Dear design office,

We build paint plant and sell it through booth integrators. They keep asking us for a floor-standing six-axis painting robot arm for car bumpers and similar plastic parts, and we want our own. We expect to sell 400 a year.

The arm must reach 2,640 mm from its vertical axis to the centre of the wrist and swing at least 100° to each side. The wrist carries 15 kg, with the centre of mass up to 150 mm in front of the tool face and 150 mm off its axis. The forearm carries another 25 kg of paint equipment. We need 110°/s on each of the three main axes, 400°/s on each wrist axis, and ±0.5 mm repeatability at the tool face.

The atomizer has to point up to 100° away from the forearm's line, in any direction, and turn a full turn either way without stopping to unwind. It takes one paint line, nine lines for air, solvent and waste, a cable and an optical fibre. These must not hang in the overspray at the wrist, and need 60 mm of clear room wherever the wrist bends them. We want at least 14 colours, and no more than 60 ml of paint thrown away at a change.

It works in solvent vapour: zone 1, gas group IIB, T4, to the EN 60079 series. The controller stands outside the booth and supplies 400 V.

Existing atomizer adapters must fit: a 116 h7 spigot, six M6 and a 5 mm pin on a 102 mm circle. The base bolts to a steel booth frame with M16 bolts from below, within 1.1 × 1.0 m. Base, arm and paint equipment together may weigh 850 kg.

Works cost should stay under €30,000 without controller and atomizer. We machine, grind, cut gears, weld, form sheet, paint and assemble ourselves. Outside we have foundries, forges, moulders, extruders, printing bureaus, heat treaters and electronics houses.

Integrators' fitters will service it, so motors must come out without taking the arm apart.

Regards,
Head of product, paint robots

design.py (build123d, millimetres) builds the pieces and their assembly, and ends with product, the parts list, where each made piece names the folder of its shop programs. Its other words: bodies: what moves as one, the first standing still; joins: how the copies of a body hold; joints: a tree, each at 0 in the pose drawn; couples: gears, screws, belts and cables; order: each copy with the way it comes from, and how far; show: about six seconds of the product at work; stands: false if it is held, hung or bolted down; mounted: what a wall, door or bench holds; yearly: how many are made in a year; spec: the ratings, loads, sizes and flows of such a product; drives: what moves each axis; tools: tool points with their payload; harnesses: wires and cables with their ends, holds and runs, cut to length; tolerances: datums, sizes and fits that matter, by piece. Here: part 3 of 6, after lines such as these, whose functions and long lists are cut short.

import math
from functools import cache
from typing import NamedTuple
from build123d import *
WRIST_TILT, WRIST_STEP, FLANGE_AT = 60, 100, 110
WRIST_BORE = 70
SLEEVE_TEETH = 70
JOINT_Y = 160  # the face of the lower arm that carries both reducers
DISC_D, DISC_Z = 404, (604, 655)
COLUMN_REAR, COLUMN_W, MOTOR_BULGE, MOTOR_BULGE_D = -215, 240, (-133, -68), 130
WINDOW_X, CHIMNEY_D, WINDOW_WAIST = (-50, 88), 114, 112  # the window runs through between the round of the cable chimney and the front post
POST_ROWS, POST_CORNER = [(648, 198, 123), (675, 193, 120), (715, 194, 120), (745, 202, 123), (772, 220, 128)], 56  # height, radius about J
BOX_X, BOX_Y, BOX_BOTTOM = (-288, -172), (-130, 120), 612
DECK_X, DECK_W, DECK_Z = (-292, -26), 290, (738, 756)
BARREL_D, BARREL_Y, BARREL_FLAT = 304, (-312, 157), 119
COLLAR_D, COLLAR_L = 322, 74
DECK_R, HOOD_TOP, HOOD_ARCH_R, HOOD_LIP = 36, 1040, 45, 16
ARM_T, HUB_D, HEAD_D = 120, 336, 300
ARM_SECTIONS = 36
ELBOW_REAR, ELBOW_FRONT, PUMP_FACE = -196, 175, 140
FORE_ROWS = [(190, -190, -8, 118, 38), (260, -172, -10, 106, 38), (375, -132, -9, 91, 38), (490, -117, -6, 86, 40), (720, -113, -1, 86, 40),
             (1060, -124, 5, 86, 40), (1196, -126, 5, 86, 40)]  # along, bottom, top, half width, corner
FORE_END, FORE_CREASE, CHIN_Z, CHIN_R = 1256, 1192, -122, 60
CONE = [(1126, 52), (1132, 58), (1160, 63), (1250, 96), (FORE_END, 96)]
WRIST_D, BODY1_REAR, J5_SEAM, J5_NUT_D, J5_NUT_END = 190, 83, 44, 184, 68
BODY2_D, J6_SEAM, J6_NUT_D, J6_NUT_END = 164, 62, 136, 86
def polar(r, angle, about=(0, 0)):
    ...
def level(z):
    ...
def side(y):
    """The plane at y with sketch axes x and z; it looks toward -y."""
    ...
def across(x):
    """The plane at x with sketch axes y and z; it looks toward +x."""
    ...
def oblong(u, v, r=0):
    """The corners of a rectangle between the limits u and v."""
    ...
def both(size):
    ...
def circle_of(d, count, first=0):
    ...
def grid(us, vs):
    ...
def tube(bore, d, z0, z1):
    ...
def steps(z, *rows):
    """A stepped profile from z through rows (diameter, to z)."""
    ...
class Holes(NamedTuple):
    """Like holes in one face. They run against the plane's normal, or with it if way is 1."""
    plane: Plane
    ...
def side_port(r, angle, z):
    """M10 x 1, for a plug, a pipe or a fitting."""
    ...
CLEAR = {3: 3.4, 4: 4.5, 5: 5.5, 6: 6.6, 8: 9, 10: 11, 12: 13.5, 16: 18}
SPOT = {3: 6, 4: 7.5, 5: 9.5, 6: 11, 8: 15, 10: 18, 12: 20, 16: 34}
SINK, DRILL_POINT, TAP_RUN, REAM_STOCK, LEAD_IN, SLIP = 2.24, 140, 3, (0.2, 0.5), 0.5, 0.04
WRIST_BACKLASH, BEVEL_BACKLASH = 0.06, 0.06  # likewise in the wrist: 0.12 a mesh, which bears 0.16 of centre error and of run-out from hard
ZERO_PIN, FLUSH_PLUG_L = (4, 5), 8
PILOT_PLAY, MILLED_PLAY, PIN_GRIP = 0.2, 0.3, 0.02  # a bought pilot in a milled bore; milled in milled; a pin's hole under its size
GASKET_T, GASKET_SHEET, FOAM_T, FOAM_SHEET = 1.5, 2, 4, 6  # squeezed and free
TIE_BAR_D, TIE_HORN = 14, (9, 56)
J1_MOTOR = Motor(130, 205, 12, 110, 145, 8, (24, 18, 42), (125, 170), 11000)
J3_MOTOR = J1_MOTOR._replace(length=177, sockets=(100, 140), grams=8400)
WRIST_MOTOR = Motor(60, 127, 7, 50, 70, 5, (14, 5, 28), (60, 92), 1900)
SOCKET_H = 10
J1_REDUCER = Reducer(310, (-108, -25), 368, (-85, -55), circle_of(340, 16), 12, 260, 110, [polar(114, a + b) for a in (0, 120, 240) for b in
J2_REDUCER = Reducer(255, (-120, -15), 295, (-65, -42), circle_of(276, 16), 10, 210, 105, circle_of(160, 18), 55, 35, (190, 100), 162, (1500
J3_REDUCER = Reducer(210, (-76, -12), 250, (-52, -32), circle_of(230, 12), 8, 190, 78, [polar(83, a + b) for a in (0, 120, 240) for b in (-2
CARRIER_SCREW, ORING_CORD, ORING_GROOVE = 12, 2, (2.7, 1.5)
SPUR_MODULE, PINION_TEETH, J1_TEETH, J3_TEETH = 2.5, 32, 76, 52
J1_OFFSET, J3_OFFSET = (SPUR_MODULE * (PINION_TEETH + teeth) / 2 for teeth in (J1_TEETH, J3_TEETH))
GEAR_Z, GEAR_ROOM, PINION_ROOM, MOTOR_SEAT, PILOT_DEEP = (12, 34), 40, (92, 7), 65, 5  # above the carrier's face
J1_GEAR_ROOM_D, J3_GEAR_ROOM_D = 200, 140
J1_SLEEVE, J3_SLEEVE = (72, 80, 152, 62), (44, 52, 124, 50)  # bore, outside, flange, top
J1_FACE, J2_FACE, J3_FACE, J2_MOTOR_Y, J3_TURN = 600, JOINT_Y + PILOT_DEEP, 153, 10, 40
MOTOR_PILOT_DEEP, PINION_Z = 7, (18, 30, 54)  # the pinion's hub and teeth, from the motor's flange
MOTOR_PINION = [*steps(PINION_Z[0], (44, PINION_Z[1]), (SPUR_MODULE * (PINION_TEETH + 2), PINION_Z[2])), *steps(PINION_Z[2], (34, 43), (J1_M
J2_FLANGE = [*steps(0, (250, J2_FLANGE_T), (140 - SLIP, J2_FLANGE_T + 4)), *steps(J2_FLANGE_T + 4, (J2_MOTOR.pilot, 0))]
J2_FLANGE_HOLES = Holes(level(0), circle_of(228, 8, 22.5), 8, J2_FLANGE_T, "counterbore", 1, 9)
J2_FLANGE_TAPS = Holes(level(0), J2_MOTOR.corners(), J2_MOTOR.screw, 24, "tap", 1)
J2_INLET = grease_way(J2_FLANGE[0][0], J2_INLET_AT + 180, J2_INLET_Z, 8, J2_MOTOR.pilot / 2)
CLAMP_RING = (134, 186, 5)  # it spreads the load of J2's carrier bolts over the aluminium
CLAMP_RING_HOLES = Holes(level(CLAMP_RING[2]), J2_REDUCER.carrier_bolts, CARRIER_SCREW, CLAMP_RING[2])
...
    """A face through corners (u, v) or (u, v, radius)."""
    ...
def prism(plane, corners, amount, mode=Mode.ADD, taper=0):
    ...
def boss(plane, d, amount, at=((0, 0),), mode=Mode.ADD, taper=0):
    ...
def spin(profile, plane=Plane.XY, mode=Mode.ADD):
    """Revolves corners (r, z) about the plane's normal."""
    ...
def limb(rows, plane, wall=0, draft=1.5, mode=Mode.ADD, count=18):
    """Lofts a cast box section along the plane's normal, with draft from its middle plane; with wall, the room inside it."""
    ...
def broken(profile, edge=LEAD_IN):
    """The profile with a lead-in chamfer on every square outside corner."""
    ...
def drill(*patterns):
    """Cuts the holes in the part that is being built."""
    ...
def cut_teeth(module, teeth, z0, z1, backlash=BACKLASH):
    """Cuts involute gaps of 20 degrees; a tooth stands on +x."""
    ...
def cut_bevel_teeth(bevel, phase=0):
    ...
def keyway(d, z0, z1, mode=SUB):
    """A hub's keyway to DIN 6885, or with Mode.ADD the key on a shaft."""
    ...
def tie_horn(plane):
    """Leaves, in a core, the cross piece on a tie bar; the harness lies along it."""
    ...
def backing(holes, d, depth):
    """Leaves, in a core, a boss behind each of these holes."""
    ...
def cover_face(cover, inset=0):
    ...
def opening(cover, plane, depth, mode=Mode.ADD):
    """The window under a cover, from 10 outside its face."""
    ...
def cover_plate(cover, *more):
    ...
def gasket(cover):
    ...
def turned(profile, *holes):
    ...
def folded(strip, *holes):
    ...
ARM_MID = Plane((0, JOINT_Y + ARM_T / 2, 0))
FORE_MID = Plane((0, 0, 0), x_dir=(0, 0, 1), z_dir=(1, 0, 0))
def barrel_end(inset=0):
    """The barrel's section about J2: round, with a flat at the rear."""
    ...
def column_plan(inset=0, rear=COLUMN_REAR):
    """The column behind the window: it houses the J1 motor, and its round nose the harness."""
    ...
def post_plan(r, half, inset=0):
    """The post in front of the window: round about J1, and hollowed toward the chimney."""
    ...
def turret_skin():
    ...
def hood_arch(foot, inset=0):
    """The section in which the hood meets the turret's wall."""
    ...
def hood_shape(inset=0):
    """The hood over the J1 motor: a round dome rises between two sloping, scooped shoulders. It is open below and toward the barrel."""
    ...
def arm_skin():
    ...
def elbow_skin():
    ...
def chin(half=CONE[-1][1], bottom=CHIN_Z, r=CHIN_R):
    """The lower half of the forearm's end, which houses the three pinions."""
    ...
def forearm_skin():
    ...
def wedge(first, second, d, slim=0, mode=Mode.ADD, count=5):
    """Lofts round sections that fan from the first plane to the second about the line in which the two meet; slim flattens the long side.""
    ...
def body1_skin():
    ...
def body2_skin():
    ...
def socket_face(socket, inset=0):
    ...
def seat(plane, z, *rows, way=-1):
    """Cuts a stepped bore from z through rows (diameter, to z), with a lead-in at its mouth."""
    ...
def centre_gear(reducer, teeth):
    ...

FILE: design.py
def make_j3_centre_gear():
    return centre_gear(J3_REDUCER, J3_TEETH)


def make_motor_pinion():
    with BuildPart() as p:
        spin(broken(MOTOR_PINION))
        cut_teeth(SPUR_MODULE, PINION_TEETH, *PINION_Z[1:])
        keyway(J1_MOTOR.shaft[0], PINION_Z[0], PINION_Z[2])
    return p.part


def make_j1_cable_sleeve():
    return turned(sleeve_profile(J1_REDUCER, J1_SLEEVE), sleeve_holes(J1_REDUCER, J1_SLEEVE))


def make_j3_cable_sleeve():
    return turned(sleeve_profile(J3_REDUCER, J3_SLEEVE), sleeve_holes(J3_REDUCER, J3_SLEEVE))


def draw_pads():
    with BuildSketch() as s:
        with Locations(*HOOD_DRAWS):
            RectangleRounded(HOOD_LUG - 4, HOOD_LUG - 4, 6)
    return s.sketch


def draw_lugs(x, length, mode=Mode.ADD):
    """They hang from the roof, in the hood and in the turret."""
    for y, z in HOOD_DRAWS:
        (left, right), low, top = (y + v for v in both(HOOD_LUG)), z - HOOD_LUG / 2, HOOD_TOP - 8
        prism(across(x), [(left, low, 8), (right, low, 8), (right, top), (left, top)], length, mode)


@cache
def turret_room():
    """One purged chamber for both motors and the board."""
    wall, inner = TURRET_WALL, BOX_Y[1] - TURRET_WALL
    post = post_plan(*POST_ROWS[1][1:], wall)
    with BuildPart() as p:
        extrude(level(TURRET_FLOOR) * column_plan(wall, COLUMN_REAR - 10), amount=DECK_Z[0] - wall - TURRET_FLOOR)
        extrude(level(TURRET_FLOOR) * post, amount=DECK_Z[0] - wall - TURRET_FLOOR)
        for plan in (column_plan(wall), post):
            extrude(level(700) * (plan & outline(oblong((-80, DISC_D), (-DISC_D, J2_WEB_Y)))), amount=80, dir=(0, 0, 1))
        prism(level(BOX_BOTTOM + wall), oblong((BOX_X[0] + wall, -206), both(2 * inner), 5), 80)
        prism(level(700), oblong((BOX_X[0] + wall, WINDOW_X[0] - wall), both(2 * inner), 6), DECK_Z[1] - 690)
        prism(level(700), oblong((WINDOW_X[0] - 3 * wall, DECK_X[1] - wall), (0, inner), 5), DECK_Z[1] - 690)
        prism(level(700), oblong((WINDOW_X[0], 0), (0, inner), 5), DECK_Z[0] - 700)
        prism(level(DECK_Z[0] + wall), oblong((-80, 125), (-inner, J2_WEB_Y), 8), 80)
        prism(across(DECK_X[1] - 10), [(J2_WEB_Y, DECK_Z[1] + 6), (J2_WEB_Y, HOOD_TOP - wall, 10), hood_arch(0, wall)[2], (wall - DECK_W / 2, DECK_Z[1] + 6, 10)], 126)
        extrude(side(J2_WEB_Y) * Pos(*SHOULDER) * barrel_end(wall), amount=J2_WEB_Y - BARREL_Y[0] - 20)
        opening(SHOULDER_COVER, SHOULDER_AT, 30)
        opening(BATTERY_COVER, BATTERY_AT, 28)
        for corners, depth in WEB_RELIEFS:
            prism(side(J2_WEB_Y - 1), corners, -depth)
        prism(across((CHIMNEY_D - wall - WEB_RIB_T) / 2), WEB_RIB, WEB_RIB_T, SUB)
        boss(side(J2_WEB_Y + 5), TIE_BAR_D, COLUMN_W / 2, [TURRET_BAR], SUB)
        boss(side(J2_WEB_Y + 5), TIE_BAR_D, DECK_W, [FORK_BAR], SUB)
        boss(side(J2_WEB_Y + 5), TIE_BAR_D, J2_WEB_Y + 11 - DUCT_BAR[1], [DUCT_BAR[::2]], SUB)
        tie_horn(HORNS["turret"])
        tie_horn(HORNS["duct"])
        draw_lugs(DECK_X[1] - 12, 38, SUB)
        boss(level(BOARD_AT[2]), 14, -10, TURRET_HOLES["board"].at, SUB)
        prism(level(J1_FACE + MOTOR_SEAT), oblong((-J1_OFFSET - 66, 66 - J1_OFFSET), both(132), 10), -10, SUB)
    return p.part


@cache
def turret_outside():
    with BuildPart() as p:
        add(turret_skin())
        spin([*steps(J1_SEAL[2], (SKIRT_D, J1_LAND[-1][1]), (J1_SEAL[0] - 4, DISC_Z[0] + 3)), *steps(DISC_Z[0] + 3, (SKIRT_BORE, J1_SEAL[2]))])
        boss(level(J1_FACE - PILOT_DEEP), SKIRT_BORE + 2, 12)
        extrude(side(DUCT_PAD_Y) * Pos(*DUCT_AT) * duct_flange_face(), amount=TURRET_WALL)
        prism(Plane.XZ.rotated((0, 0, LUG_AT)).offset(-LUG_W / 2),
              [(190, DISC_Z[0] + 1), (LUG_R[0], DISC_Z[0] + 1, 2), (LUG_R[0], LUG_Z[0]), (LUG_R[1], LUG_Z[0]), (LUG_R[1], LUG_Z[1], 10), (190, LUG_Z[1])], LUG_W)
        for angle, sweep, radii, heights in DISC_LEDGES:
            revolve(Plane.XZ.rotated((0, 0, angle)) * outline(oblong(radii, heights)), Axis.Z, sweep)
        for first, last in DISC_POCKETS:
            revolve(Plane.XZ.rotated((0, 0, first)) * outline(oblong(*DISC_POCKET, 6)), Axis.Z, last - first, mode=SUB)
        boss(TURRET_HOLES["outlet"].plane, COLLAR_BOSS[0], COLLAR_D / 2 - COLLAR_BOSS[1] - 4)
        for y in (DECK_W / 2, DECK_LAND - DECK_W / 2):
            prism(side(y).shift_origin((DECK_X[1], y, DECK_Z[1])), [(-4, -1), (1, -1), (1, 4), (0, 4), (0, 0, DECK_CORNER), (-4, 0)], DECK_LAND)
        extrude(across(DECK_X[1] - FOAM_T) * draw_pads(), amount=FOAM_T + 2)
        boss(level(EXHAUST_AT[2]), 28, -12, [EXHAUST_AT[:2]])
    return p.part


def gear_rooms(plane, reducer, room_d, sleeve, offset):
    """Cuts the carrier's pilot, the rooms of centre gear and pinion, and the motor's pilot; the plane is the carrier's face."""
    seat(plane, -PILOT_DEEP, (reducer.carrier_d + PILOT_PLAY, 0), (room_d, GEAR_ROOM), way=1)
    seat(plane, GEAR_ROOM, (sleeve[1], MOTOR_SEAT + 1), way=1)
    seat(Plane(plane.location * Pos(-offset, 0, 0)), MOTOR_SEAT, (J1_MOTOR.pilot + PILOT_PLAY, MOTOR_SEAT - MOTOR_PILOT_DEEP), PINION_ROOM)


def make_turret():
    with BuildPart() as p:
        add(turret_outside())
        add(turret_room(), mode=SUB)
        gear_rooms(level(J1_FACE), J1_REDUCER, J1_GEAR_ROOM_D, J1_SLEEVE, J1_OFFSET)
        seat(J2_AXIS, BARREL_Y[1], *J2_BORES)
        spin(stud(0, *DUCT_MOUTH_BORES), DUCT_PAD, SUB)
        drill(*TURRET_HOLES.values(), *PAD_TAPS, J1_INLET[1])
        drill(J1_INLET[0])
    return p.part


def make_j1_wear_sleeve():
    return turned(J1_LAND)


def make_column_plate():
    return cover_plate(COLUMN_PLATE)


def hood_bead(y, end):
    """The bead along the hood's right side; the wall follows it inside."""
    start, (low, crest, high), rise = HOOD_BEAD
    loft([across(x) * outline([(y + 1, low), (y + 1, high), (y - out, crest, 20)]) for x, out in ((start, -0.5), (start + 25, rise), (end, rise))], ruled=True)


@cache
def hood_casting():
    foot, half, mouth = DECK_Z[1] + FOAM_T, DECK_W / 2, DECK_X[1] - FOAM_T
    with BuildPart() as room:
        add(hood_shape(HOOD_WALL))
        hood_bead(HOOD_WALL - half, mouth - 4)
        hood_pockets(HOOD_WALL - 1)
    with BuildPart() as p:
        add(hood_shape())
        prism(across(mouth - HOOD_LIP), hood_arch(DECK_Z[0]), HOOD_LIP + 1)
        boss(side(-half + 15), 38, 21, HOOD_BOSSES, taper=18)
        hood_bead(-half, mouth + 1)
        add(room.part, mode=SUB)
        hood_pockets()
        draw_lugs(mouth - HOOD_FOOT, HOOD_FOOT + 1)
        extrude(level(foot) * deck_rim(4), amount=HOOD_FOOT)
        prism(level(foot), oblong((2 * DECK_X[0], mouth), both(2 * DECK_W)), HOOD_TOP, Mode.INTERSECT)
    return p.part


def hood_pockets(wall=0):
    """Cuts the pockets in which the bolts' heads lie; with wall, it leaves their walls in the core."""
    r = HOOD_GROOVE / 2 + wall
    for x, y in HOOD_BOLTS:
        hand = math.copysign(1, y)
        prism(level(HOOD_SEAT + 2 - 1.5 * wall), [(x - r, y + hand * 30), (x - r, y - hand * r, r - 1), (x + r, y - hand * r, r - 1), (x + r, y + hand * 30)], 200, SUB)
    boss(across(HOOD_DRAW_X + 1.5 * wall), HOOD_WELL[0] + 2 * wall, -HOOD_WELL[1] - 2 * wall, HOOD_DRAWS, SUB)


def deck_rim(inset=0, gap=FOAM_T):
    """The U on which the hood stands."""
    front, half, inner = DECK_X[1] - gap, DECK_W / 2 - inset, DECK_W / 2 - DECK_LAND
    rear = DECK_X[0] + inset
    return outline([(front, -half), (front, -inner), (DECK_X[0] + 16, -inner, 16), (DECK_X[0] + 16, inner, 16), (front, inner), (front, half), (rear, half, DECK_R - inset), (rear, -half, DECK_R - inset)])


def make_motor_hood():
    with BuildPart() as p:
        add(hood_casting())
        drill(*HOOD_HOLES, *HOOD_DRAW_HOLES)
    return p.part


def make_deck_gasket():
    with BuildPart() as p:
        extrude(deck_rim(), amount=FOAM_SHEET)
        boss(Plane.XY, HOOD_SPACER[1] + 1, FOAM_SHEET, HOOD_BOLTS, SUB)
    return p.part


def wall_rim():
    """The arch against which the hood's mouth seals."""
    return outline([*hood_arch(DECK_Z[1]), *hood_arch(DECK_Z[1], TURRET_WALL)[::-1]])


def make_hood_seal():
    with BuildPart() as p:
        extrude(wall_rim(), amount=FOAM_SHEET)
    return p.part


def make_battery_cover():
    return cover_plate(BATTERY_COVER)


def make_battery_gasket():
    return gasket(BATTERY_COVER)


def make_shoulder_cover():
    return cover_plate(SHOULDER_COVER)

def make_shoulder_gasket():
    return gasket(SHOULDER_COVER)


def make_encoder_board():
    with BuildPart() as p:
        prism(Plane.XY, oblong(both(BOARD[0]), both(BOARD[1])), BOARD_T)
        boss(Plane.XY, 3.2, BOARD_T, BOARD_HOLES, SUB)
    return p.part


# ======== J2 and the lower arm
def make_j2_motor_flange():
    return turned(J2_FLANGE, J2_FLANGE_HOLES, J2_FLANGE_TAPS, *J2_INLET)


def arc_face(arc):
    with BuildSketch() as s:
        Circle(arc.radii[1])
        Circle(arc.radii[0], mode=SUB)
        with Locations(*(Rot(0, 0, hand * arc.span / 2) * Pos(0, hand * (200 - arc.back)) for hand in (-1, 1))):
            Rectangle(800, 400, mode=SUB)
    return s.sketch


def arc_piece(arc, *holes):
    with BuildPart() as p:
        extrude(arc_face(arc), amount=arc.t)
        drill(*holes)
    return p.part


def make_j2_stop():
    return arc_piece(J2_STOP, J2_STOP_HOLES)


def make_j2_dog():
    return arc_piece(J2_DOG, J2_DOG_HOLES, J2_DOG_PINS, *J2_DOG_PLUGS)


def make_j3_dog():
    return arc_piece(J3_DOG, J3_DOG_HOLES, *J3_DOG_TAPS)


def make_clamp_ring():
    with BuildPart() as p:
        spin(tube(*CLAMP_RING[:2], 0, CLAMP_RING[2]))
        drill(CLAMP_RING_HOLES)
    return p.part


@cache
def arm_room():
    """The cable way from hub to head."""
    with BuildPart() as p:
        limb(ARM_ROOM_ROWS, ARM_MID, count=ARM_SECTIONS)
        for plane, d in zip(HUBS_AT, (HUB_D, HEAD_D)):
            spin([(0, -20), (d / 2 - HUB_WALL, -20, 6), (d / 2 - HUB_WALL, HUB_SEAT_Y - plane.origin.Y, 6), (0, HUB_SEAT_Y - plane.origin.Y)], plane)
            opening(ROUND_COVER, plane, 30)
            boss(side(HUB_SEAT_Y), d - 8, 30, [(0, plane.origin.Z)], SUB)
            spin(tube(HUB_WINDOW, d - 8, -HUB_RIM, 0), plane, SUB)
        for x in ARM_PADS:
            prism(side(JOINT_Y + 28), arm_pad(x), 25, SUB)
        prism(across(BRACKET_PAD_X), oblong((200, 252), (BRACKET_Z - 14, BRACKET_Z + 14), 10), 24, SUB)
        backing(ARM_HOLES["earth"], 20, ARM_HOLES["earth"].depth)
    return p.part


def arm_pad(x):
    return oblong((x - ARM_PAD[0] / 2, x + ARM_PAD[0] / 2), (ARM_PAD_Z - ARM_PAD[1] / 2, ARM_PAD_Z + ARM_PAD[1] / 2), 5)


@cache
def arm_outside():
    with BuildPart() as p:
        add(arm_skin())
        for x in ARM_PADS:
            prism(side(JOINT_Y + 8), arm_pad(x), 8, taper=5)
        prism(across(BRACKET_PAD_X), oblong((188, 254), (BRACKET_Z - 26, BRACKET_Z + 26), 5), 10)
    return p.part


def make_lower_arm():
    with BuildPart() as p:
        add(arm_outside())
        add(arm_room(), mode=SUB)
        seat(side(JOINT_Y), 0, (J2_REDUCER.carrier_d + PILOT_PLAY, -PILOT_DEEP))
        seat(HUBS_AT[1], HUB_SEAT_Y - JOINT_Y - ARM_T, (J3_REDUCER.case_d + PILOT_PLAY, -ARM_T))
        drill(*ARM_HOLES.values())
    return p.part


def make_hub_cover():
    return turned(HUB_COVER, ROUND_COVER.holes())


def make_duct_bush():
    return turned(tube(*DUCT_BUSH))


def make_duct_mouth():
    return turned(DUCT_MOUTH)


def make_cable_duct():
    """z runs along J2."""
    foot, mouth, crown = DUCT_Y
    with BuildPart() as p:
        with BuildLine(Plane.XZ) as path:
            FilletPolyline((0, mouth), (0, crown), (DUCT_SPAN, crown), (DUCT_SPAN, foot), radius=DUCT_BEND)
        with BuildSketch(level(mouth)):
            Circle(DUCT_TUBE[1] / 2)
            Circle(DUCT_TUBE[0] / 2, mode=SUB)
        sweep(path=path.wire())
    return p.part


def duct_flange_face():
    with BuildSketch() as s:
        SlotOverall(*DUCT_FLANGE[:2])
    return s.sketch


def make_duct_flange():
    with BuildPart() as p:
        extrude(duct_flange_face(), amount=DUCT_FLANGE[2])
        boss(Plane.XY, DUCT_TUBE[1] + MILLED_PLAY, DUCT_FLANGE[2], mode=SUB)
        drill(DUCT_FLANGE_HOLES)
    return p.part


def make_duct_wear_sleeve():
    return turned(DUCT_LAND)


def head_cover_profile(stock=0):
    (foot, t), (shoulder, top), _ = HEAD_DOME
    rim = ROUND_COVER.shape / 2
    return [(rim, -stock), (rim - 0.3, t), (foot, t, 4), (shoulder, top, 30), (0, top), (0, top - DOME_WALL), (shoulder - 3, top - DOME_WALL, 24), (foot - 2, 0), *[(foot - 1, -stock)] * bool(stock)]


def make_head_cover():
    with BuildPart() as p:
        spin(head_cover_profile())
        drill(ROUND_COVER.holes())
    return p.part


def make_arm_bracket():
    return folded(ARM_BRACKET, *ARM_BRACKET_HOLES)


# ======== J3 and the elbow
def gear_case_face(d):
    with BuildSketch() as s:
        with Locations((-J3_OFFSET / 2, 0)):
            SlotCenterToCenter(J3_OFFSET, d)
    return s.sketch


def gear_case_flange():
    """Its two ears meet the buffers of the J3 dog."""
    with BuildSketch() as s:
        add(gear_case_face(GEAR_CASE_FLANGE_D))
        tip = polar(J3_DOG.radii[1], EAR_AT)
        ear = [(0, 0), (*tip, 3), (*polar(14, EAR_AT + 90, tip), 3), (-J3_OFFSET, GEAR_CASE_D / 2)]
        for hand in (-1, 1):
            add(outline([(x, hand * y, *r) for x, y, *r in ear]))
        fillet([v for v in s.vertices() if abs(2 * abs(v.Y) - GEAR_CASE_FLANGE_D) < 0.01 and 1 - J3_OFFSET < v.X < -1], 6)
    return s.sketch


def motor_pad_face():
    with BuildSketch() as s:
        with Locations((-J3_OFFSET, 0)):
            RectangleRounded(J3_MOTOR.square, J3_MOTOR.square, 16, rotation=-J3_TURN)
    return s.sketch


def make_j3_gear_case():
    with BuildPart() as p:
        extrude(level(-PILOT_DEEP) * gear_case_flange(), amount=GEAR_CASE_FLANGE + PILOT_DEEP)
        extrude(gear_case_face(GEAR_CASE_D - MILLED_PLAY), amount=GEAR_CASE_BACK)
        extrude(motor_pad_face(), amount=MOTOR_SEAT)
        gear_rooms(Plane.XY, J3_REDUCER, J3_GEAR_ROOM_D, J3_SLEEVE, J3_OFFSET)
        drill(*GEAR_CASE_HOLES)
    return p.part


@cache
def elbow_room():
    """The purged chamber of five motors."""
    with BuildPart() as p:
        prism(side(ELBOW_ROOM_Y[1]), ELBOW_ROOM, ELBOW_ROOM_Y[1] - ELBOW_ROOM_Y[0])
        fillet(p.edges().group_by(Axis.Y)[0] + p.edges().group_by(Axis.Y)[-1], 5)
        opening(SIDE_COVER, SIDE_AT, 20)
        opening(REAR_COVER, REAR_AT, 25)
        extrude(BELLY_AT * cover_face(BELLY_COVER, -12), amount=-BELLY_RIM, mode=SUB)
        opening(BELLY_COVER, BELLY_AT, 20)
        extrude(GEAR_CASE_AT * gear_case_face(GEAR_CASE_D - 8), amount=GEAR_CASE_BACK)
        prism(across(ELBOW_FRONT + 10), MOTOR_WINDOW, -40)
        prism(PUMP_AXIS.offset(10), oblong(*PUMP_WINDOW, 14), -35)
        boss(across(ELBOW_REAR), TIE_BAR_D, ELBOW_FRONT - ELBOW_REAR - 45, [ELBOW_BAR], SUB)
        tie_horn(HORNS["elbow"])
        for name, d, depth in (("side", 16, 18), ("belly", 14, 18), ("root", 22, 30), ("pump", 16, 22), ("exhaust", 30, 0), ("switch", 34, 0), ("bond", 18, 18)):
            backing(ELBOW_HOLES[name], d, depth or ELBOW_HOLES[name].depth)
    return p.part


@cache
def elbow_outside():
    with BuildPart() as p:
        add(elbow_skin())
        extrude(REAR_AT * cover_face(REAR_COVER), amount=-12)
        prism(level(ELBOW_CLAMP_Z), ELBOW_CLAMP_PAD, -24)
    return p.part


def make_elbow_housing():
    with BuildPart() as p:
        add(elbow_outside())
        add(elbow_room(), mode=SUB)
        for plane, cover in ((SIDE_AT, SIDE_COVER), (BELLY_AT, BELLY_COVER)):
            extrude(plane * cover_face(cover, -SIDE_GAP), amount=10, mode=SUB)
        extrude(GEAR_CASE_AT * gear_case_face(GEAR_CASE_D), amount=J3_FACE - ELBOW_ROOM_Y[1], mode=SUB)
        drill(*ELBOW_HOLES.values())
    return p.part


def make_side_cover():
    return cover_plate(SIDE_COVER)


def make_side_gasket():
    return gasket(SIDE_COVER)


def make_belly_cover():
    return cover_plate(BELLY_COVER)


def make_belly_gasket():
    return gasket(BELLY_COVER)


def dome_section(z, less, width=REAR_DOME[0]):
    return level(z) * outline(oblong(both(width - less), both(REAR_DOME[1] - 2.5 * less), 20))


def rear_cover_room():
    width = 2 * (REAR_COVER.shape[1][0] - REAR_COVER.rim + DOME_WALL / 2)
    return [dome_section(0, 2 * DOME_WALL, width), dome_section(REAR_DOME[2] - DOME_WALL, 4 * DOME_WALL, width)]


def rear_cover_outside():
    """The dome is notched round each screw."""
    with BuildPart() as p:
        loft([dome_section(REAR_COVER.t, 0), dome_section(REAR_DOME[2], 20)], ruled=True)
        with BuildSketch(level(REAR_DOME[2])):
            with Locations(*((u + math.copysign(DOME_NOTCH, u), v) for u, v in REAR_COVER.at)):
                SlotCenterToCenter(2 * DOME_NOTCH, DOME_NOTCH)
        extrude(amount=REAR_DOME[2] - REAR_COVER.t, dir=(0, 0, -1), taper=3, mode=SUB)
        extrude(cover_face(REAR_COVER), amount=REAR_COVER.t, taper=2)
    return p.part


def make_rear_cover():
    with BuildPart() as p:
        add(rear_cover_outside())
        loft(rear_cover_room(), ruled=True, mode=SUB)
        drill(REAR_COVER.holes())
    return p.part


def make_rear_gasket():
    return gasket(REAR_COVER)


def plate_nose_face():
    with BuildSketch() as s:
        add(outline(SHAFTS))
        offset(amount=PLATE_NOSE_R)
    return s.sketch


def make_motor_plate():
    with BuildPart() as p:
        prism(Plane.XY, MOTOR_PLATE, MOTOR_PLATE_T)
        extrude(plate_nose_face(), amount=PLATE_NOSE)
        for y, z in SHAFTS:
            seat(Plane((y, z, 0)), 0, GEARHEAD_WELL, way=1)
            seat(Plane((y, z, 0)), GEARHEAD_WELL[1], (GEARHEAD_PILOT, PLATE_NOSE), way=1)
        drill(*MOTOR_PLATE_HOLES)
    return p.part


# ======== Forearm and wrist shafts
def bolt_pockets(grow=0):
    """Cuts the pockets of the two lower root bolts."""
    for y, z in ROOT_BOLTS[-2:]:
        hand, r = math.copysign(1, y), ROOT_POCKET / 2 + grow
        prism(across(ELBOW_FRONT + ROOT_T - 10 * grow), [(y + hand * 60, z - r), (y - hand * r, z - r, r - 1), (y - hand * r, z + r, r - 1), (y + hand * 60, z + r)], 300, SUB)


@cache
def forearm_room():
    """The way of shafts and hoses."""
    _, low, high, half, corner = FORE_ROWS[0]
    with BuildPart() as p:
        limb(FORE_ROWS, FORE_MID, FORE_WALL)
        prism(across(BULKHEAD[0]), oblong(both(400), both(400)), 50, SUB)
        prism(across(ELBOW_FRONT - 10), oblong(both(2 * half - 30), (low + 24, high - 12), corner - 10), 40)
        boss(across(CONE[0][0] + CONE_WALL), HOSE_WAY_D, FORE_END - CONE[0][0])
        bolt_pockets(FORE_WALL)
        boss(level(RAIL_Z), 22, -24, RAIL_BOSSES, SUB)
        boss(level(SHELF_Z), 22, -24, [*SHELF_BOSSES, EARTH_BOSS], SUB)
        extrude(HAND_AT * cover_face(HAND_COVER), amount=-HAND_RIM, mode=SUB)
        opening(HAND_COVER, HAND_AT, HAND_RIM + 4)
    return p.part


@cache
def forearm_outside():
    with BuildPart() as p:
        add(forearm_skin())
        boss(level(RAIL_Z), 24, -22, RAIL_BOSSES)
        boss(level(SHELF_Z), 24, -16, [*SHELF_BOSSES, EARTH_BOSS])
        boss(level(RAIL_Z), 20, -32, [CLIP_BOSS])
        extrude(HAND_AT * cover_face(HAND_COVER), amount=-HAND_RIM + 2)
        prism(level(UNDER_PAD[2]), oblong(*UNDER_PAD[:2], 4), 9)
        bolt_pockets()
        boss(across(CONE_SEAT), 11, -45, FOREARM_HOLES["cone"].at, SUB)
    return p.part


def make_forearm():
    with BuildPart() as p:
        add(forearm_outside())
        add(forearm_room(), mode=SUB)
        extrude(across(ELBOW_FRONT) * plate_pocket_face(), amount=MOTOR_PLATE_T + 0.5, mode=SUB)
        boss(across(BULKHEAD[1]), GEAR_WAY_D, FORE_END, mode=SUB)
        boss(across(BULKHEAD[1]), PINION_WAY_D, FORE_END, SHAFTS, SUB)
        boss(across(BULKHEAD[1]), BEARINGS["Pinion"][1], -BEARINGS["Pinion"][2], SHAFTS, SUB)
        seat(across(BULKHEAD[1]), 0, (SEALS["Tail"][1], TAIL_SEAL_Z - SEALS["Tail"][3]))
        drill(*FOREARM_HOLES.values())
    return p.part


def plate_pocket_face():
    """The motor plate is the forearm's pilot."""
    with BuildSketch() as s:
        add(outline(MOTOR_PLATE))
        offset(amount=MILLED_PLAY / 2)
    return s.sketch


def make_hand_hole_cover():
    return cover_plate(HAND_COVER)


def make_shaft_tube():
    with BuildPart() as p:
        spin(tube(*SHAFT_TUBE, 0, SHAFT_TUBE_L))
        drill(TUBE_SEAT, TUBE_PIN_HOLE)
    return p.part


def wrist_pinion(axis):
    with BuildPart() as p:
        spin(broken(wrist_pinion_profile(axis)))
        cut_teeth(WRIST_MODULE, WRIST_PINION, 0, FORE_END - BULKHEAD[1], WRIST_BACKLASH)
        drill(PINION_PIN_HOLE)
    return p.part


def make_j4_pinion():
    return wrist_pinion(4)


def make_j5_pinion():
    return wrist_pinion(5)


def make_j6_pinion():
    return wrist_pinion(6)


# ======== Wrist
def wrist_plate_face():
    with BuildSketch() as s:
        Circle(CONE[-1][1])
        add(outline([(c[1], c[0], *c[2:]) for c in chin()]))
    return s.sketch


def make_wrist_plate():
    bore, d, width = BEARINGS["Journal"]
    with BuildPart() as p:
        extrude(level(RING_REAR) * wrist_plate_face(), amount=PLATE_REAR - RING_REAR)
        spin(tube(*WRIST_PLATE_SPIGOT, RING_REAR))
        boss(level(RING_REAR), WRIST_PLATE_BORE, PLATE_REAR, mode=SUB)
        for y, z in SHAFTS:
            seat(Plane((z, y, 0)), PLATE_REAR, (d, PLATE_REAR - width), (JOURNAL_RELIEF[0], PLATE_REAR - width - JOURNAL_RELIEF[1]))
        drill(*WRIST_PLATE_HOLES)
    return p.part


def make_wrist_ring():
    return turned(WRIST_RING, WRIST_RING_TAPS, WRIST_RING_PINS, WRIST_RING_MARK)


def gear_sleeve(axis, profile, *holes):
    with BuildPart() as p:
        add(turned(profile, *holes))
        cut_teeth(WRIST_MODULE, SLEEVE_TEETH, *SLEEVE_GEARS[axis], WRIST_BACKLASH)
    return p.part


def make_j4_hub():
    return gear_sleeve(4, J4_HUB, J4_HUB_HOLES)


def make_j5_sleeve():
    return gear_sleeve(5, J5_SLEEVE, *J5_SLEEVE_HOLES)


def make_j6_sleeve():
    return gear_sleeve(6, J6_SLEEVE, *J6_SLEEVE_HOLES, *SWIVEL_TAPS)


def make_j4_lock_nut():
    width, depth = J4_NUT_SLOT
    with BuildPart() as p:
        spin(broken(J4_NUT))
        with BuildSketch(level(J4_NUT[2][1])):
            with PolarLocations(J4_NUT[2][0], 4):
                Rectangle(20, width)
        extrude(amount=-depth, mode=SUB)
    return p.part


def bevel_ring(bevel, profile, *holes, phase=0):
    with BuildPart() as p:
        spin(broken(profile))
        cut_bevel_teeth(bevel, phase)
        drill(*holes)
    return p.part


def make_small_bevel_ring():
    return bevel_ring(SMALL_BEVEL, SMALL_RING, SMALL_RING_HOLES, SMALL_RING_PINS)


def make_j5_drive_ring():
    return bevel_ring(LARGE_BEVEL, DRIVE_RING, DRIVE_RING_HOLES, DRIVE_RING_PINS)


def make_j5_driven_ring():
    return bevel_ring(LARGE_BEVEL, DRIVEN_RING, DRIVEN_RING_HOLES, DRIVEN_RING_TAPS, DRIVEN_RING_PINS, phase=180 / LARGE_BEVEL.teeth)


def flat_ring(sizes, *holes):
    bore, d, z0, z1 = sizes
    with BuildPart() as p:
        spin(tube(bore, d, 0, z1 - z0))
        if holes:
            drill(*holes)
    return p.part


def make_backlash_shim():
    return flat_ring(SHIM)


def make_bevel_shim():
    return flat_ring(BEVEL_SHIM)


def make_idler_retainer():
    return flat_ring(RETAINER, *RETAINER_HOLES)


def make_idler_sleeve():
    return turned(IDLER_SLEEVE, *IDLER_HOLES)

def make_hose_guide():
    start, (z0, z1) = GUIDE_BEND * math.tan(math.radians(WRIST_TILT / 2)), GLIDE_RING[2:]
    leg = [*steps(start, (GUIDE_TUBE_D, z0), (GUIDE_GROOVE_D, z1), (GUIDE_TUBE_D, GUIDE_END)), (WRIST_BORE / 2 + 1, GUIDE_END), *steps(GUIDE_END - 2, (WRIST_BORE, start))]
    with BuildPart() as p:
        with BuildSketch(level(GUIDE_LUG_Z[0])):
            Circle(GUIDE_LUG[0] / 2)
            Rectangle(GUIDE_LUG[0], GUIDE_LUG[1], align=(Align.MAX, Align.CENTER), mode=Mode.INTERSECT)
        extrude(amount=GUIDE_HOLES.depth)
        for d, mode in ((GUIDE_TUBE_D, Mode.ADD), (WRIST_BORE, SUB)):
            with BuildSketch(level(start)):
                Circle(d / 2)
            revolve(axis=Axis((GUIDE_BEND, 0, start), (0, -1, 0)), revolution_arc=WRIST_TILT, mode=mode)
        for plane in (Plane.XY, Plane(TO_J5)):
            spin(leg, plane)
        drill(GUIDE_HOLES)
    return p.part


def bent_core(first, second, core, reach):
    """The passage through a wrist body; both planes stand at the axes' crossing and look out of its mouths."""
    d, start = core
    with BuildPart() as p:
        wedge(first.offset(start), second.offset(start), (d, d))
        for plane, far in zip((first, second), reach):
            boss(plane.offset(start - 2), d + 1, far - start + 2)
    return p.part


def body1_core(reach=(50, 50)):
    with BuildPart() as p:
        add(bent_core(Plane.XY, Plane(TO_J5), BODY1_CORE, reach))
        prism(level(GUIDE_LUG_Z[0]), GUIDE_BOSS, -14, SUB)
    return p.part


def make_first_wrist_body():
    front = Plane(TO_J5)
    with BuildPart() as p:
        add(body1_skin())
        spin([(0, J5_SEAM), *steps(J5_SEAM, *BODY1_NECK), (0, BODY1_NECK[-1][1])], front)
        add(body1_core(), mode=SUB)
        seat(Plane.XY, BODY1_REAR, BODY1_REAR_BORE)
        seat(front, BODY1_NECK[-1][1], *BODY1_BORES)
        drill(BODY1_TAPS, *BODY1_HOLES.values())
    return p.part


def make_second_wrist_body():
    front = Plane(TO_J6)
    with BuildPart() as p:
        add(body2_skin())
        spin(stud(BODY2_FOOT, BODY2_SPIGOT))
        spin([(0, J6_SEAM), *steps(J6_SEAM, *BODY2_NECK), (0, BODY2_NECK[-1][1])], front)
        add(bent_core(Plane(BACK_ALONG_J5), front, BODY2_CORE, (40, 40)), mode=SUB)
        seat(Plane.XY, BODY2_FOOT, *BODY2_REAR_BORES, way=1)
        seat(front, BODY2_NECK[-1][1], *BODY2_BORES)
        drill(BODY2_TAPS, BODY2_PINS, *BODY2_HOLES.values())
    return p.part


def make_j5_wear_sleeve():
    return turned(J5_LAND)


def make_j5_ring_nut():
    return turned(J5_NUT, *J5_NUT_HOLES)


def make_j6_ring_nut():
    return turned(J6_NUT, *J6_NUT_HOLES)


def make_j6_spacer():
    return turned(J6_SPACER)


def make_tool_flange():
    return turned(TOOL_FLANGE, *FLANGE_RING_HOLES, FLANGE_TAPS, FLANGE_PIN, FLANGE_MARK)


# ======== Paint equipment
def make_tool_adapter():
    return turned(ADAPTER, *ADAPTER_HOLES)


def make_adapter_nut():
    return turned(ADAPTER_NUT)


def make_valve_rail():
    return folded(RAIL, *RAIL_HOLES)


def manifold_plan(stations, stock=0):
    """A twin block's joint face has square corners, and is faced on its own."""
    (rear, front), half, twin = manifold_ends(stations), MANIFOLD_W / 2, stations == BLOCK_STATIONS
    return [(rear, -half, 3), *((front + stock * twin, y, 0 if twin else 3) for y in (-half, half)), (rear, half, 3)]


def manifold(stations):
    with BuildPart() as p:
        prism(Plane.XY, manifold_plan(stations), MANIFOLD_H)
        for holes in manifold_holes(stations).values():
            drill(holes)
    return p.part


def make_colour_manifold():
    return manifold(BLOCK_STATIONS)


def make_flush_manifold():
    return manifold(2)


def make_pump_plate():
    with BuildPart() as p:
        prism(Plane.XY, oblong(both(PUMP_PLATE), both(PUMP_PLATE), 8), PUMP_PLATE_T)
        seat(Plane.XY, 0, (GEARHEAD_PILOT, PUMP_PLATE_T), way=1)
        drill(*PUMP_PLATE_HOLES)
    return p.part


def lantern_window():
    with BuildSketch() as s:
        with Locations((0, LANTERN_L / 2)):
            SlotOverall(*LANTERN_WINDOW, rotation=90)
    return s.sketch


def make_pump_lantern():
    with BuildPart() as p:
        spin(broken(LANTERN))
        extrude(across(0) * lantern_window(), amount=50, both=True, mode=SUB)
        drill(*LANTERN_TAPS)
    return p.part


def make_shelf():
    with BuildPart() as p:
        prism(Plane.XY, SHELF, SHELF_T)
        drill(*SHELF_HOLES)
    return p.part


# ======== Bought parts
# Bearings, seals, O-rings, pins and keys have their catalogues' sizes; each bearing is two rings, and a push fit on seats of nominal size
@cache
def screw(standard, size, length):
    head = {3: 5.5, 4: 7, 5: 8.5, 6: 10, 8: 13, 10: 16, 12: 18, 16: 24}[size] / 2
    key = {3: 2.5, 4: 3, 5: 4, 6: 5, 8: 6, 10: 8, 12: 10, 16: 14}[size] - (standard != "ISO4762")
    r = size / 2
    top = {"ISO4762": [(r, 0), (head, 0), (head, 0.9 * size), (head - 0.1 * size, size), (0, size)],
           "ISO7380": [(r, 0), (1.9 * r, 0), (1.9 * r, 0.2 * r), (1.4 * r, 0.7 * r), (0.8 * r, 1.1 * r), (0, 1.1 * r)],
           "ISO10642": [(r, r - SINK * r), (SINK * r, 0), (0, 0)]}[standard]
    with BuildPart() as p:
        spin([(0, -length), (r, -length), *top])
        with BuildSketch(level(top[-1][1])):
            RegularPolygon(key / 2, 6, major_radius=False)
        extrude(amount=-0.4 * size, mode=SUB)
    return p.part


@cache
def ring(bore, d, z0, z1):
    with BuildPart() as p:
        spin(tube(bore, d, z0, z1))
    return p.part


def raceway(name, hand):
    bore, d, width = BEARINGS[name]
    r = (bore + d) / 4 + hand * 0.025
    return [(r, width), (r, width / 2 + 2), (r + 2, width / 2), (r, width / 2 - 2), (r, 0)]


@cache
def bearing_ring(name, hand):
    r, width = BEARINGS[name][hand > 0] / 2, BEARINGS[name][2]
    with BuildPart() as p:
        spin([(r, 0), (r, width), *raceway(name, hand)])
    return p.part


def inner_race(name):
    return bearing_ring(name, -1)


def outer_race(name):
    return bearing_ring(name, 1)


def oring(bore):
    with BuildPart() as p:
        Torus((bore + ORING_CORD) / 2, ORING_CORD / 2)
    return p.part


def stud(z, *rows):
    return [(0, z), *steps(z, *rows), (0, rows[-1][1])]


@cache
def stator(m):
    half, notch = m.square / 2, m.pcd / 2 / math.sqrt(2) - m.screw
    cross = [(a * u, b * v) for a, b, turn in ((1, 1, 1), (-1, 1, -1), (-1, -1, 1), (1, -1, -1)) for u, v in ((half, notch - 3), (notch, notch), (notch - 3, half))[::turn]]
    with BuildPart() as p:
        prism(level(-m.flange), oblong(both(m.square), both(m.square), m.square * (0.12 if m.screw > 5 else 0.05)), m.flange)
        prism(level(-m.flange), cross, m.flange - 0.84 * m.length)
        spin(stud(-m.length, (0.75 * m.square, -m.flange), (m.pilot - SLIP, 3)))
        for z in m.sockets:
            prism(across(half - 20), oblong(both(26), (-z - 10, -z + 10), 2), 20 + SOCKET_H)
        spin(stud(3, (m.shaft[0] + 6.1, -29), (m.square / 2 + 1, -0.6 * m.length - 0.5)), mode=SUB)
        drill(m.holes())
    return p.part


def shaft_end_tap(m):
    return Holes(level(m.shaft[2]), [(0, 0)], 8 if m.screw > 5 else 5, 19 if m.screw > 5 else 10, "tap")


@cache
def keyed_shaft(shaft, inside=40, collar=6):
    d, shoulder, end = shaft
    with BuildPart() as p:
        spin(broken(stud(-inside, (d + collar, shoulder), (d - SLIP, end))))
        keyway(d, shoulder + 2, end - 2, Mode.ADD)
    return p.part


@cache
def rotor(m):
    with BuildPart() as p:
        add(keyed_shaft(m.shaft))
        spin(stud(-30, (m.square / 2, -0.6 * m.length)))
        drill(shaft_end_tap(m))
    return p.part


J2_CASE_TAPS = Holes(level(J2_REDUCER.case_z[0]), J2_FLANGE_HOLES.at, 8, 17, "tap", 1)
J2_CARRIER_TAPS = Holes(level(0), J2_REDUCER.carrier_bolts, CARRIER_SCREW, 24, "tap")


def sleeve_taps(r, sleeve):
    return Holes(level(-r.length), sleeve_holes(r, sleeve).at, 5, 12, "tap", 1)


def input_taps(r):
    return Holes(level(0), centre_gear_holes(r).at, 6, 12, "tap")


def reducer_case(r):
    (rear, front), (z0, z1) = r.case_z, r.flange_z
    inside = steps(front, (r.carrier_d + 0.2, -r.length - 0.5), (140, rear)) if r is J2_REDUCER else steps(front, (r.carrier_d + 0.2, rear))
    return turned([*steps(rear, (r.case_d - SLIP, z0), (r.flange_d, z1), (r.case_d - SLIP, front)), *inside], case_holes(r), r.port(), *[J2_CASE_TAPS] * (r is J2_REDUCER))


def reducer_carrier(r, sleeve=None):
    width, depth = ORING_GROOVE
    groove = [((bore + ORING_CORD + hand * width) / 2, z) for bore in r.orings for hand, z in ((1, 0), (1, -depth), (-1, -depth), (-1, 0))]
    inside = steps(0, (r.input_d + 0.2, -r.length))
    return turned([*steps(-r.length, (r.carrier_d - SLIP, 0)), *groove, *inside], *((carrier_holes(r), sleeve_taps(r, sleeve)) if sleeve else [J2_CARRIER_TAPS]))


def hollow_input(r):
    return turned(tube(r.bore, r.input_d, 4 - r.length, 0), input_taps(r))


@cache
def input_gear(shaft, d, end):
    with BuildPart() as p:
        spin(broken([*steps(shaft[1], (d, end)), *steps(end, (CLEAR[8], shaft[2] + 1), (shaft[0], shaft[1]))]))
        keyway(shaft[0], shaft[1], shaft[2])
    return p.part


GEARHEAD_MOTOR_TAPS = Holes(level(-GEARHEAD_L), WRIST_MOTOR.corners(), 5, 14, "tap through", 1)


@cache
def gearhead_case():
    with BuildPart() as p:
        prism(level(-GEARHEAD_L), oblong(both(WRIST_MOTOR.square), both(WRIST_MOTOR.square), 3), 14)
        spin(stud(-GEARHEAD_L, (59, 0), (GEARHEAD_PILOT - SLIP, 3)))
        spin(stud(-GEARHEAD_L, (WRIST_MOTOR.pilot, 4 - GEARHEAD_L), (26.2, -24), (17.1, 3)), mode=SUB)
        drill(GEARHEAD_TAPS, GEARHEAD_MOTOR_TAPS)
    return p.part


def shaft_coupling():
    """Two slit hubs, each drawn shut by its own M6 screw, and a steel bellows between them."""
    r, hub, rear, ripples = BELLOWS_D / 2, BELLOWS_HUB, BELLOWS_L - BELLOWS_HUB, 7
    folds = [(BELLOWS_D - (2 if k % 2 else 12), hub + (rear - hub) * (k + 1) / ripples) for k in range(ripples)]
    with BuildPart() as p:
        spin(broken([*steps(0, (BELLOWS_D, hub), *folds, (BELLOWS_D, BELLOWS_L)), *steps(BELLOWS_L, (SHAFT_TUBE[1], rear), (BELLOWS_D - 15, hub), (GEARHEAD_SHAFT[0] - SLIP, 0))], 1))
        keyway(GEARHEAD_SHAFT[0], 0, hub)
        for z in (0, rear):
            prism(level(z), oblong((-r, 0), both(2)), hub, SUB)
            boss(side(-8), SPOT[6], r, [(9 - r, z + hub / 2)], SUB)
            add(side(-8).location * Pos(9 - r, z + hub / 2) * screw("ISO4762", 6, 20))
    return p.part


@cache
def buffer():
    return turned(stud(-8, (8, 0), (BUFFER_D, BUFFER_L)))


@cache
def fitting(thread, deep, across_flats, high, bore, collar=5):
    """A screwed-in body with a hexagon: fittings, glands, valves and switches."""
    with BuildPart() as p:
        spin(broken(stud(-deep, (thread, 0), (across_flats - 1, high))))
        with BuildSketch():
            RegularPolygon(across_flats / 2, 6, major_radius=False)
        extrude(amount=collar)
        if bore:
            boss(level(-deep), bore, deep + high, mode=SUB)
    return p.part


ELBOW_MOUTH = Pos(0, 0, 11) * Rot(0, -45, 0) * Pos(0, 0, 15)


@cache
def elbow_fitting():
    """Its PTFE nose fills the port below the thread, and seals on the drill's cone."""
    floor = -PAINT_PORT - TAP_RUN
    with BuildPart() as p:
        add(fitting(10, 10, 14, 11, 0))
        spin([(0, -9), (4.5, -9), (4.5, floor), (0, floor - 4.5 / math.tan(math.radians(DRILL_POINT / 2)))])
        with Locations((0, 0, 11)):
            Sphere(6.8)
        boss(Plane(ELBOW_MOUTH), 12, -15)
        boss(Plane(ELBOW_MOUTH), 4.4, -16, mode=SUB)
        boss(level(12), 4, floor - 14, mode=SUB)
    return p.part


@cache
def colour_valve():
    """Its nose seals in the manifold's seat and ends at the gallery's wall; a second seal closes the chamber ahead of the thread.
    Paint stands round the stem, and passes through the nose while the pilot air is on."""
    return turned(stud((GALLERY_D - MANIFOLD_W) / 2, (VALVE_SEAT_D, -VALVE_CHAMBER[1]), (8, PORT_Y + 2.5 - MANIFOLD_W / 2), (VALVE_CHAMBER[0], -VALVE_THREAD), (16, 0), (27, 20), (24, 23)))


def tie_rod_nut():
    with BuildPart() as p:
        with BuildSketch():
            RegularPolygon(TIE_NUT[0] / 2, 6, major_radius=False)
            Circle(TIE_ROD[0] / 2, mode=SUB)
        extrude(amount=TIE_NUT[1])
    return p.part


def gallery_fitting(high, bore_to):
    """Its PTFE nose fills the port, and leads from the gallery to the tube's bore without a corner."""
    floor = -GALLERY_PORT - TAP_RUN
    with BuildPart() as p:
        add(fitting(10, GALLERY_PORT, 17, high, 0))
        boss(level(floor), 8.9, TAP_RUN + 1)
        spin([(0, floor), (GALLERY_D / 2, floor), (2, floor + 6), (2, bore_to), (0, bore_to)], mode=SUB)
    return p.part


@cache
def standoff():
    with BuildPart() as p:
        add(fitting(3, 6, 5.5, STANDOFF_H, 0, STANDOFF_H))
        drill(STANDOFF_TAP)
    return p.part


def feed_through(socket, screws):
    """A sealed panel socket; the harness plugs into its back."""
    at, _, flange = socket
    with BuildPart() as p:
        prism(Plane((*at, 0)), oblong(*map(both, flange), 4), 4)
        for inset, z0, mode in ((0.5, -FEED_THROUGH, Mode.ADD), (2.5, 12, SUB)):
            extrude(level(z0) * socket_face(socket, inset), amount=26 - z0, mode=mode)
        drill(SOCKET_HOLES._replace(at=screws))
    return p.part


STANDOFF_TAP = Holes(level(STANDOFF_H), [(0, 0)], 3, 6, "tap")
SOCKET_HOLES, FEED_THROUGH = Holes(level(4), SOCKET_TAPS.at, 4, 4), 24
AIR_BLOCK_H = 40


@cache
def air_block(width, span, knob=0):
    """A regulator or valve on two lugs, with push-in ports in its upper and lower faces."""
    with BuildPart() as p:
        prism(Plane.XY, oblong(both(width), both(AIR_BLOCK_H), 4), 40)
        prism(Plane.XY, oblong(both(span + 12), both(16), 5), 5)
        if knob:
            spin(broken(stud(40, (30, 46), (18, 52), (knob, 72))))
        drill(Holes(level(5), grid(both(span), [0]), 5, 5))
    return p.part


def air_inlet():
    """A bulkhead branch for the 12 mm supply tube."""
    with BuildPart() as p:
        add(fitting(16, 34, 22, 30, 0))
        boss(across(-44), 16, 88, [(0, AIR_PORT_H)])
        boss(level(-34), 12, 18, mode=SUB)
    return p.part


PUMP_HOLES = Holes(level(10), LANTERN_TAPS[1].at, 5, 10)
PUMP_SHAFT, PUMP_END, COUPLING_Z = (14, 29, 59), 150, (5, 93)
PUMP_FLAT, BYPASS_FLAT = 40, 21
PUMP_PORTS = {"outlet": side_port(PUMP_FLAT, 0, 133), "bypass": side_port(PUMP_FLAT, 90, 99),
              "rinse": side_port(PUMP_FLAT, 90, 133), "seal": side_port(PUMP_FLAT, 90, 57), "seal drain": side_port(PUMP_FLAT, 180, 57), "drain": side_port(PUMP_FLAT, 180, 99)}
PUMP_INLET_TAP = side_port(PUMP_FLAT, 180, 133)._replace(depth=PAINT_PORT, point=DRILL_POINT)
BYPASS_TAP = Holes(level(PUMP_END), [(0, 0)], 16, 14, "tap", pitch=1.5)
BYPASS_PORTS = {"valve": side_port(BYPASS_FLAT, 90, 36), "valve pilot": side_port(BYPASS_FLAT, -30, 36)}
REGULATOR_NOSE, REGULATOR_END = (-6, 13), 102
REGULATOR_PAINT_TAPS = Holes(across(REGULATOR_END), [(REGULATOR_NOSE[0] + y, REGULATOR_NOSE[1] - 4) for y in (10, -10)], 10, PAINT_PORT, "tap", pitch=1)  # in and out
REGULATOR_PORTS = {"regulator pilot": Holes(side(27), [(24, 22)], 10, 10, "tap", 1, pitch=1)}
PAINT_REGULATOR_TAPS = Holes(level(0), grid((-25, 25), [-18]), 5, 9, "tap", 1)


def pump_body():
    with BuildPart() as p:
        spin(broken(stud(-3, (62 - SLIP, 0), (82, 10), (50, 40), (60, 128))))
        for z, thick in ((44, 26), (72, 12), (86, 26), (116, PUMP_END - 116)):
            prism(level(z), [polar(b, a + 90, polar(PUMP_FLAT, a)) for a in (0, 90, 180, 270) for b in (-9, 9)], thick)
        boss(level(-3), 17.1, 33.5, mode=SUB)
        drill(PUMP_HOLES, BYPASS_TAP, PUMP_INLET_TAP, *PUMP_PORTS.values())
        add(each(Holes(level(PUMP_END), circle_of(66, 4), 6, 0).places(), screw("ISO4762", 6, 5)))
    return p.part


def hexagon(plane, across_flats, length):
    with BuildSketch(plane) as s:
        RegularPolygon(across_flats / 2, 6, major_radius=False)
    extrude(s.sketch, amount=length)


def bypass_valve():
    with BuildPart() as p:
        spin(broken(stud(-12, (16, 0), (30, 22), (40, 58), (24, 74), (30, 96)), 1))
        hexagon(Plane.XY, 32, 10)
        hexagon(level(22), 2 * BYPASS_FLAT, 28)
        drill(*BYPASS_PORTS.values())
    return p.part


TUBE_FITTING_L = 17


def tube_fitting():
    with BuildPart() as p:
        spin(broken(stud(-FLUSH_PLUG_L, (10, TUBE_FITTING_L))))
        hexagon(Plane.XY, 14, 5)
        hexagon(level(7), 13, 9)
        boss(level(-FLUSH_PLUG_L), 4, FLUSH_PLUG_L + TUBE_FITTING_L, mode=SUB)
    return p.part


def coupling():
    z0, z1 = COUPLING_Z
    with BuildPart() as p:
        spin(broken([*steps(z0, (32, z0 + 28), (40, z1 - 28), (32, z1)), *steps(z1, (14, z0))]))
        keyway(14, z0, z1)
    return p.part


def paint_regulator():
    nose = across(0).shift_origin((0, *REGULATOR_NOSE))
    with BuildPart() as p:
        prism(Plane.XY, oblong(both(80), both(54), 5), 38)
        chamfer(p.edges().group_by(Axis.Z)[-1], 2)
        spin(stud(39, (24, 44), (30, 80)), nose)
        hexagon(nose.offset(44), 34, 18)
        prism(nose.offset(76), oblong(both(42), (-16, 16), 7), REGULATOR_END - 76)
        drill(PAINT_REGULATOR_TAPS, REGULATOR_PAINT_TAPS, *REGULATOR_PORTS.values())
    return p.part


def swivel_core(play=0):
    front, rear, _ = SWIVEL_Z
    return stud(front + 12 - play, (SWIVEL_CORE_D + play, rear - 20 - play), (SWIVEL_CORE_D + 10 + play, rear - 10 + play), (SWIVEL_CORE_D + play, rear + 1))


def swivel_housing():
    with BuildPart() as p:
        spin(broken(stud(SWIVEL_Z[0], (WRIST_BORE - SWIVEL_PLAY, TAIL_END), (SWIVEL_D, SWIVEL_Z[1]))))
        spin(swivel_core(0.1), mode=SUB)
        drill(*(holes._replace(kind="flat", depth=SET_SCREW_L + SWIVEL_DIMPLE) for holes in SWIVEL_TAPS))
    return p.part


def swivel_shaft():
    """A rubber-mounted post on its head keeps it from turning."""
    _, rear, head = SWIVEL_Z
    with BuildPart() as p:
        spin(swivel_core())
        spin(broken(stud(rear + 1, (SWIVEL_D, head)), 1))
        boss(SWIVEL_ANCHOR_TAP.plane, 10, head - SWIVEL_ANCHOR_TAP.plane.origin.Z, SWIVEL_ANCHOR_TAP.at)
        drill(SWIVEL_ANCHOR_TAP)
    return p.part


def set_screw():
    with BuildPart() as p:
        spin(broken(stud(-SET_SCREW_L, (6, 0))))
        with BuildSketch():
            RegularPolygon(1.5, 6, major_radius=False)
        extrude(amount=-3.5, mode=SUB)
    return p.part


def grommet():
    return turned([*steps(-CONE_WALL - 2, (GROMMET_D + 3, -CONE_WALL), (GROMMET_D + 0.6, 0), (GROMMET_D + 7, 3)), *steps(3, (GROMMET_BORE, -CONE_WALL - 2))])


FLOW_SWITCH_TAP = Holes(level(FLOW_SWITCH_Z[1]), [(0, 0)], 16, EXHAUST_STEM + FLOW_SWITCH_Z[1], "tap through", pitch=1.5)


def flow_switch():
    """It screws on the exhaust valve's stem, so all the air that leaves there passes it."""
    with BuildPart() as p:
        prism(level(FLOW_SWITCH_Z[0]), oblong(both(24), both(24), 4), FLOW_SWITCH_Z[1] - FLOW_SWITCH_Z[0])
        boss(side(FLOW_SOCKET[1]), 10, 8, [FLOW_SOCKET[::2]])
        boss(level(FLOW_SWITCH_Z[0]), 10, -FLOW_SWITCH_Z[0], mode=SUB)
        drill(FLOW_SWITCH_TAP)
    return p.part


def hose_clip():
    bore, d, width, reach = HOSE_CLIP
    with BuildPart() as p:
        prism(Plane.XY, oblong(both(width), (-8, reach)), CLIP_HOLE.depth)
        for size, mode in ((d, Mode.ADD), (bore, SUB)):
            boss(across(-width / 2), size, width, [(reach, d / 2 + 1)], mode)
        drill(CLIP_HOLE)
    return p.part


CLIP_HOLE = Holes(level(2), [(0, 0)], 6, 2)


def conduit_cuff():
    """The conduit screws into it, and the clamp squeezes its neck."""
    rear, front, (d, _, z0, z1) = -CLAMP[2] / 2, CUFF_X - ELBOW_CLAMP_X, CUFF_BAND
    return turned([*steps(rear - 3, (d + 2, rear), (GRIP_D + 0.4, -rear), (d + 4, z0 - 12), (d, z1 + 12), (d + 4, front - 20), (d, front)), *steps(front, (CONDUIT_D - 1, rear - 3))])


def backup_battery():
    with BuildPart() as p:
        prism(Plane.XY, oblong(*PACK, 3), PACK_H)
        prism(Plane.XY, oblong(*PACK_FOOT, 2), PACK_HOLES.depth)
        drill(PACK_HOLES)
    return p.part


def flush_plug():
    with BuildPart() as p:
        spin(broken(stud(-FLUSH_PLUG_L, (10, 0))))
        with BuildSketch():
            RegularPolygon(2.5, 6, major_radius=False)
        extrude(amount=-4, mode=SUB)
    return p.part
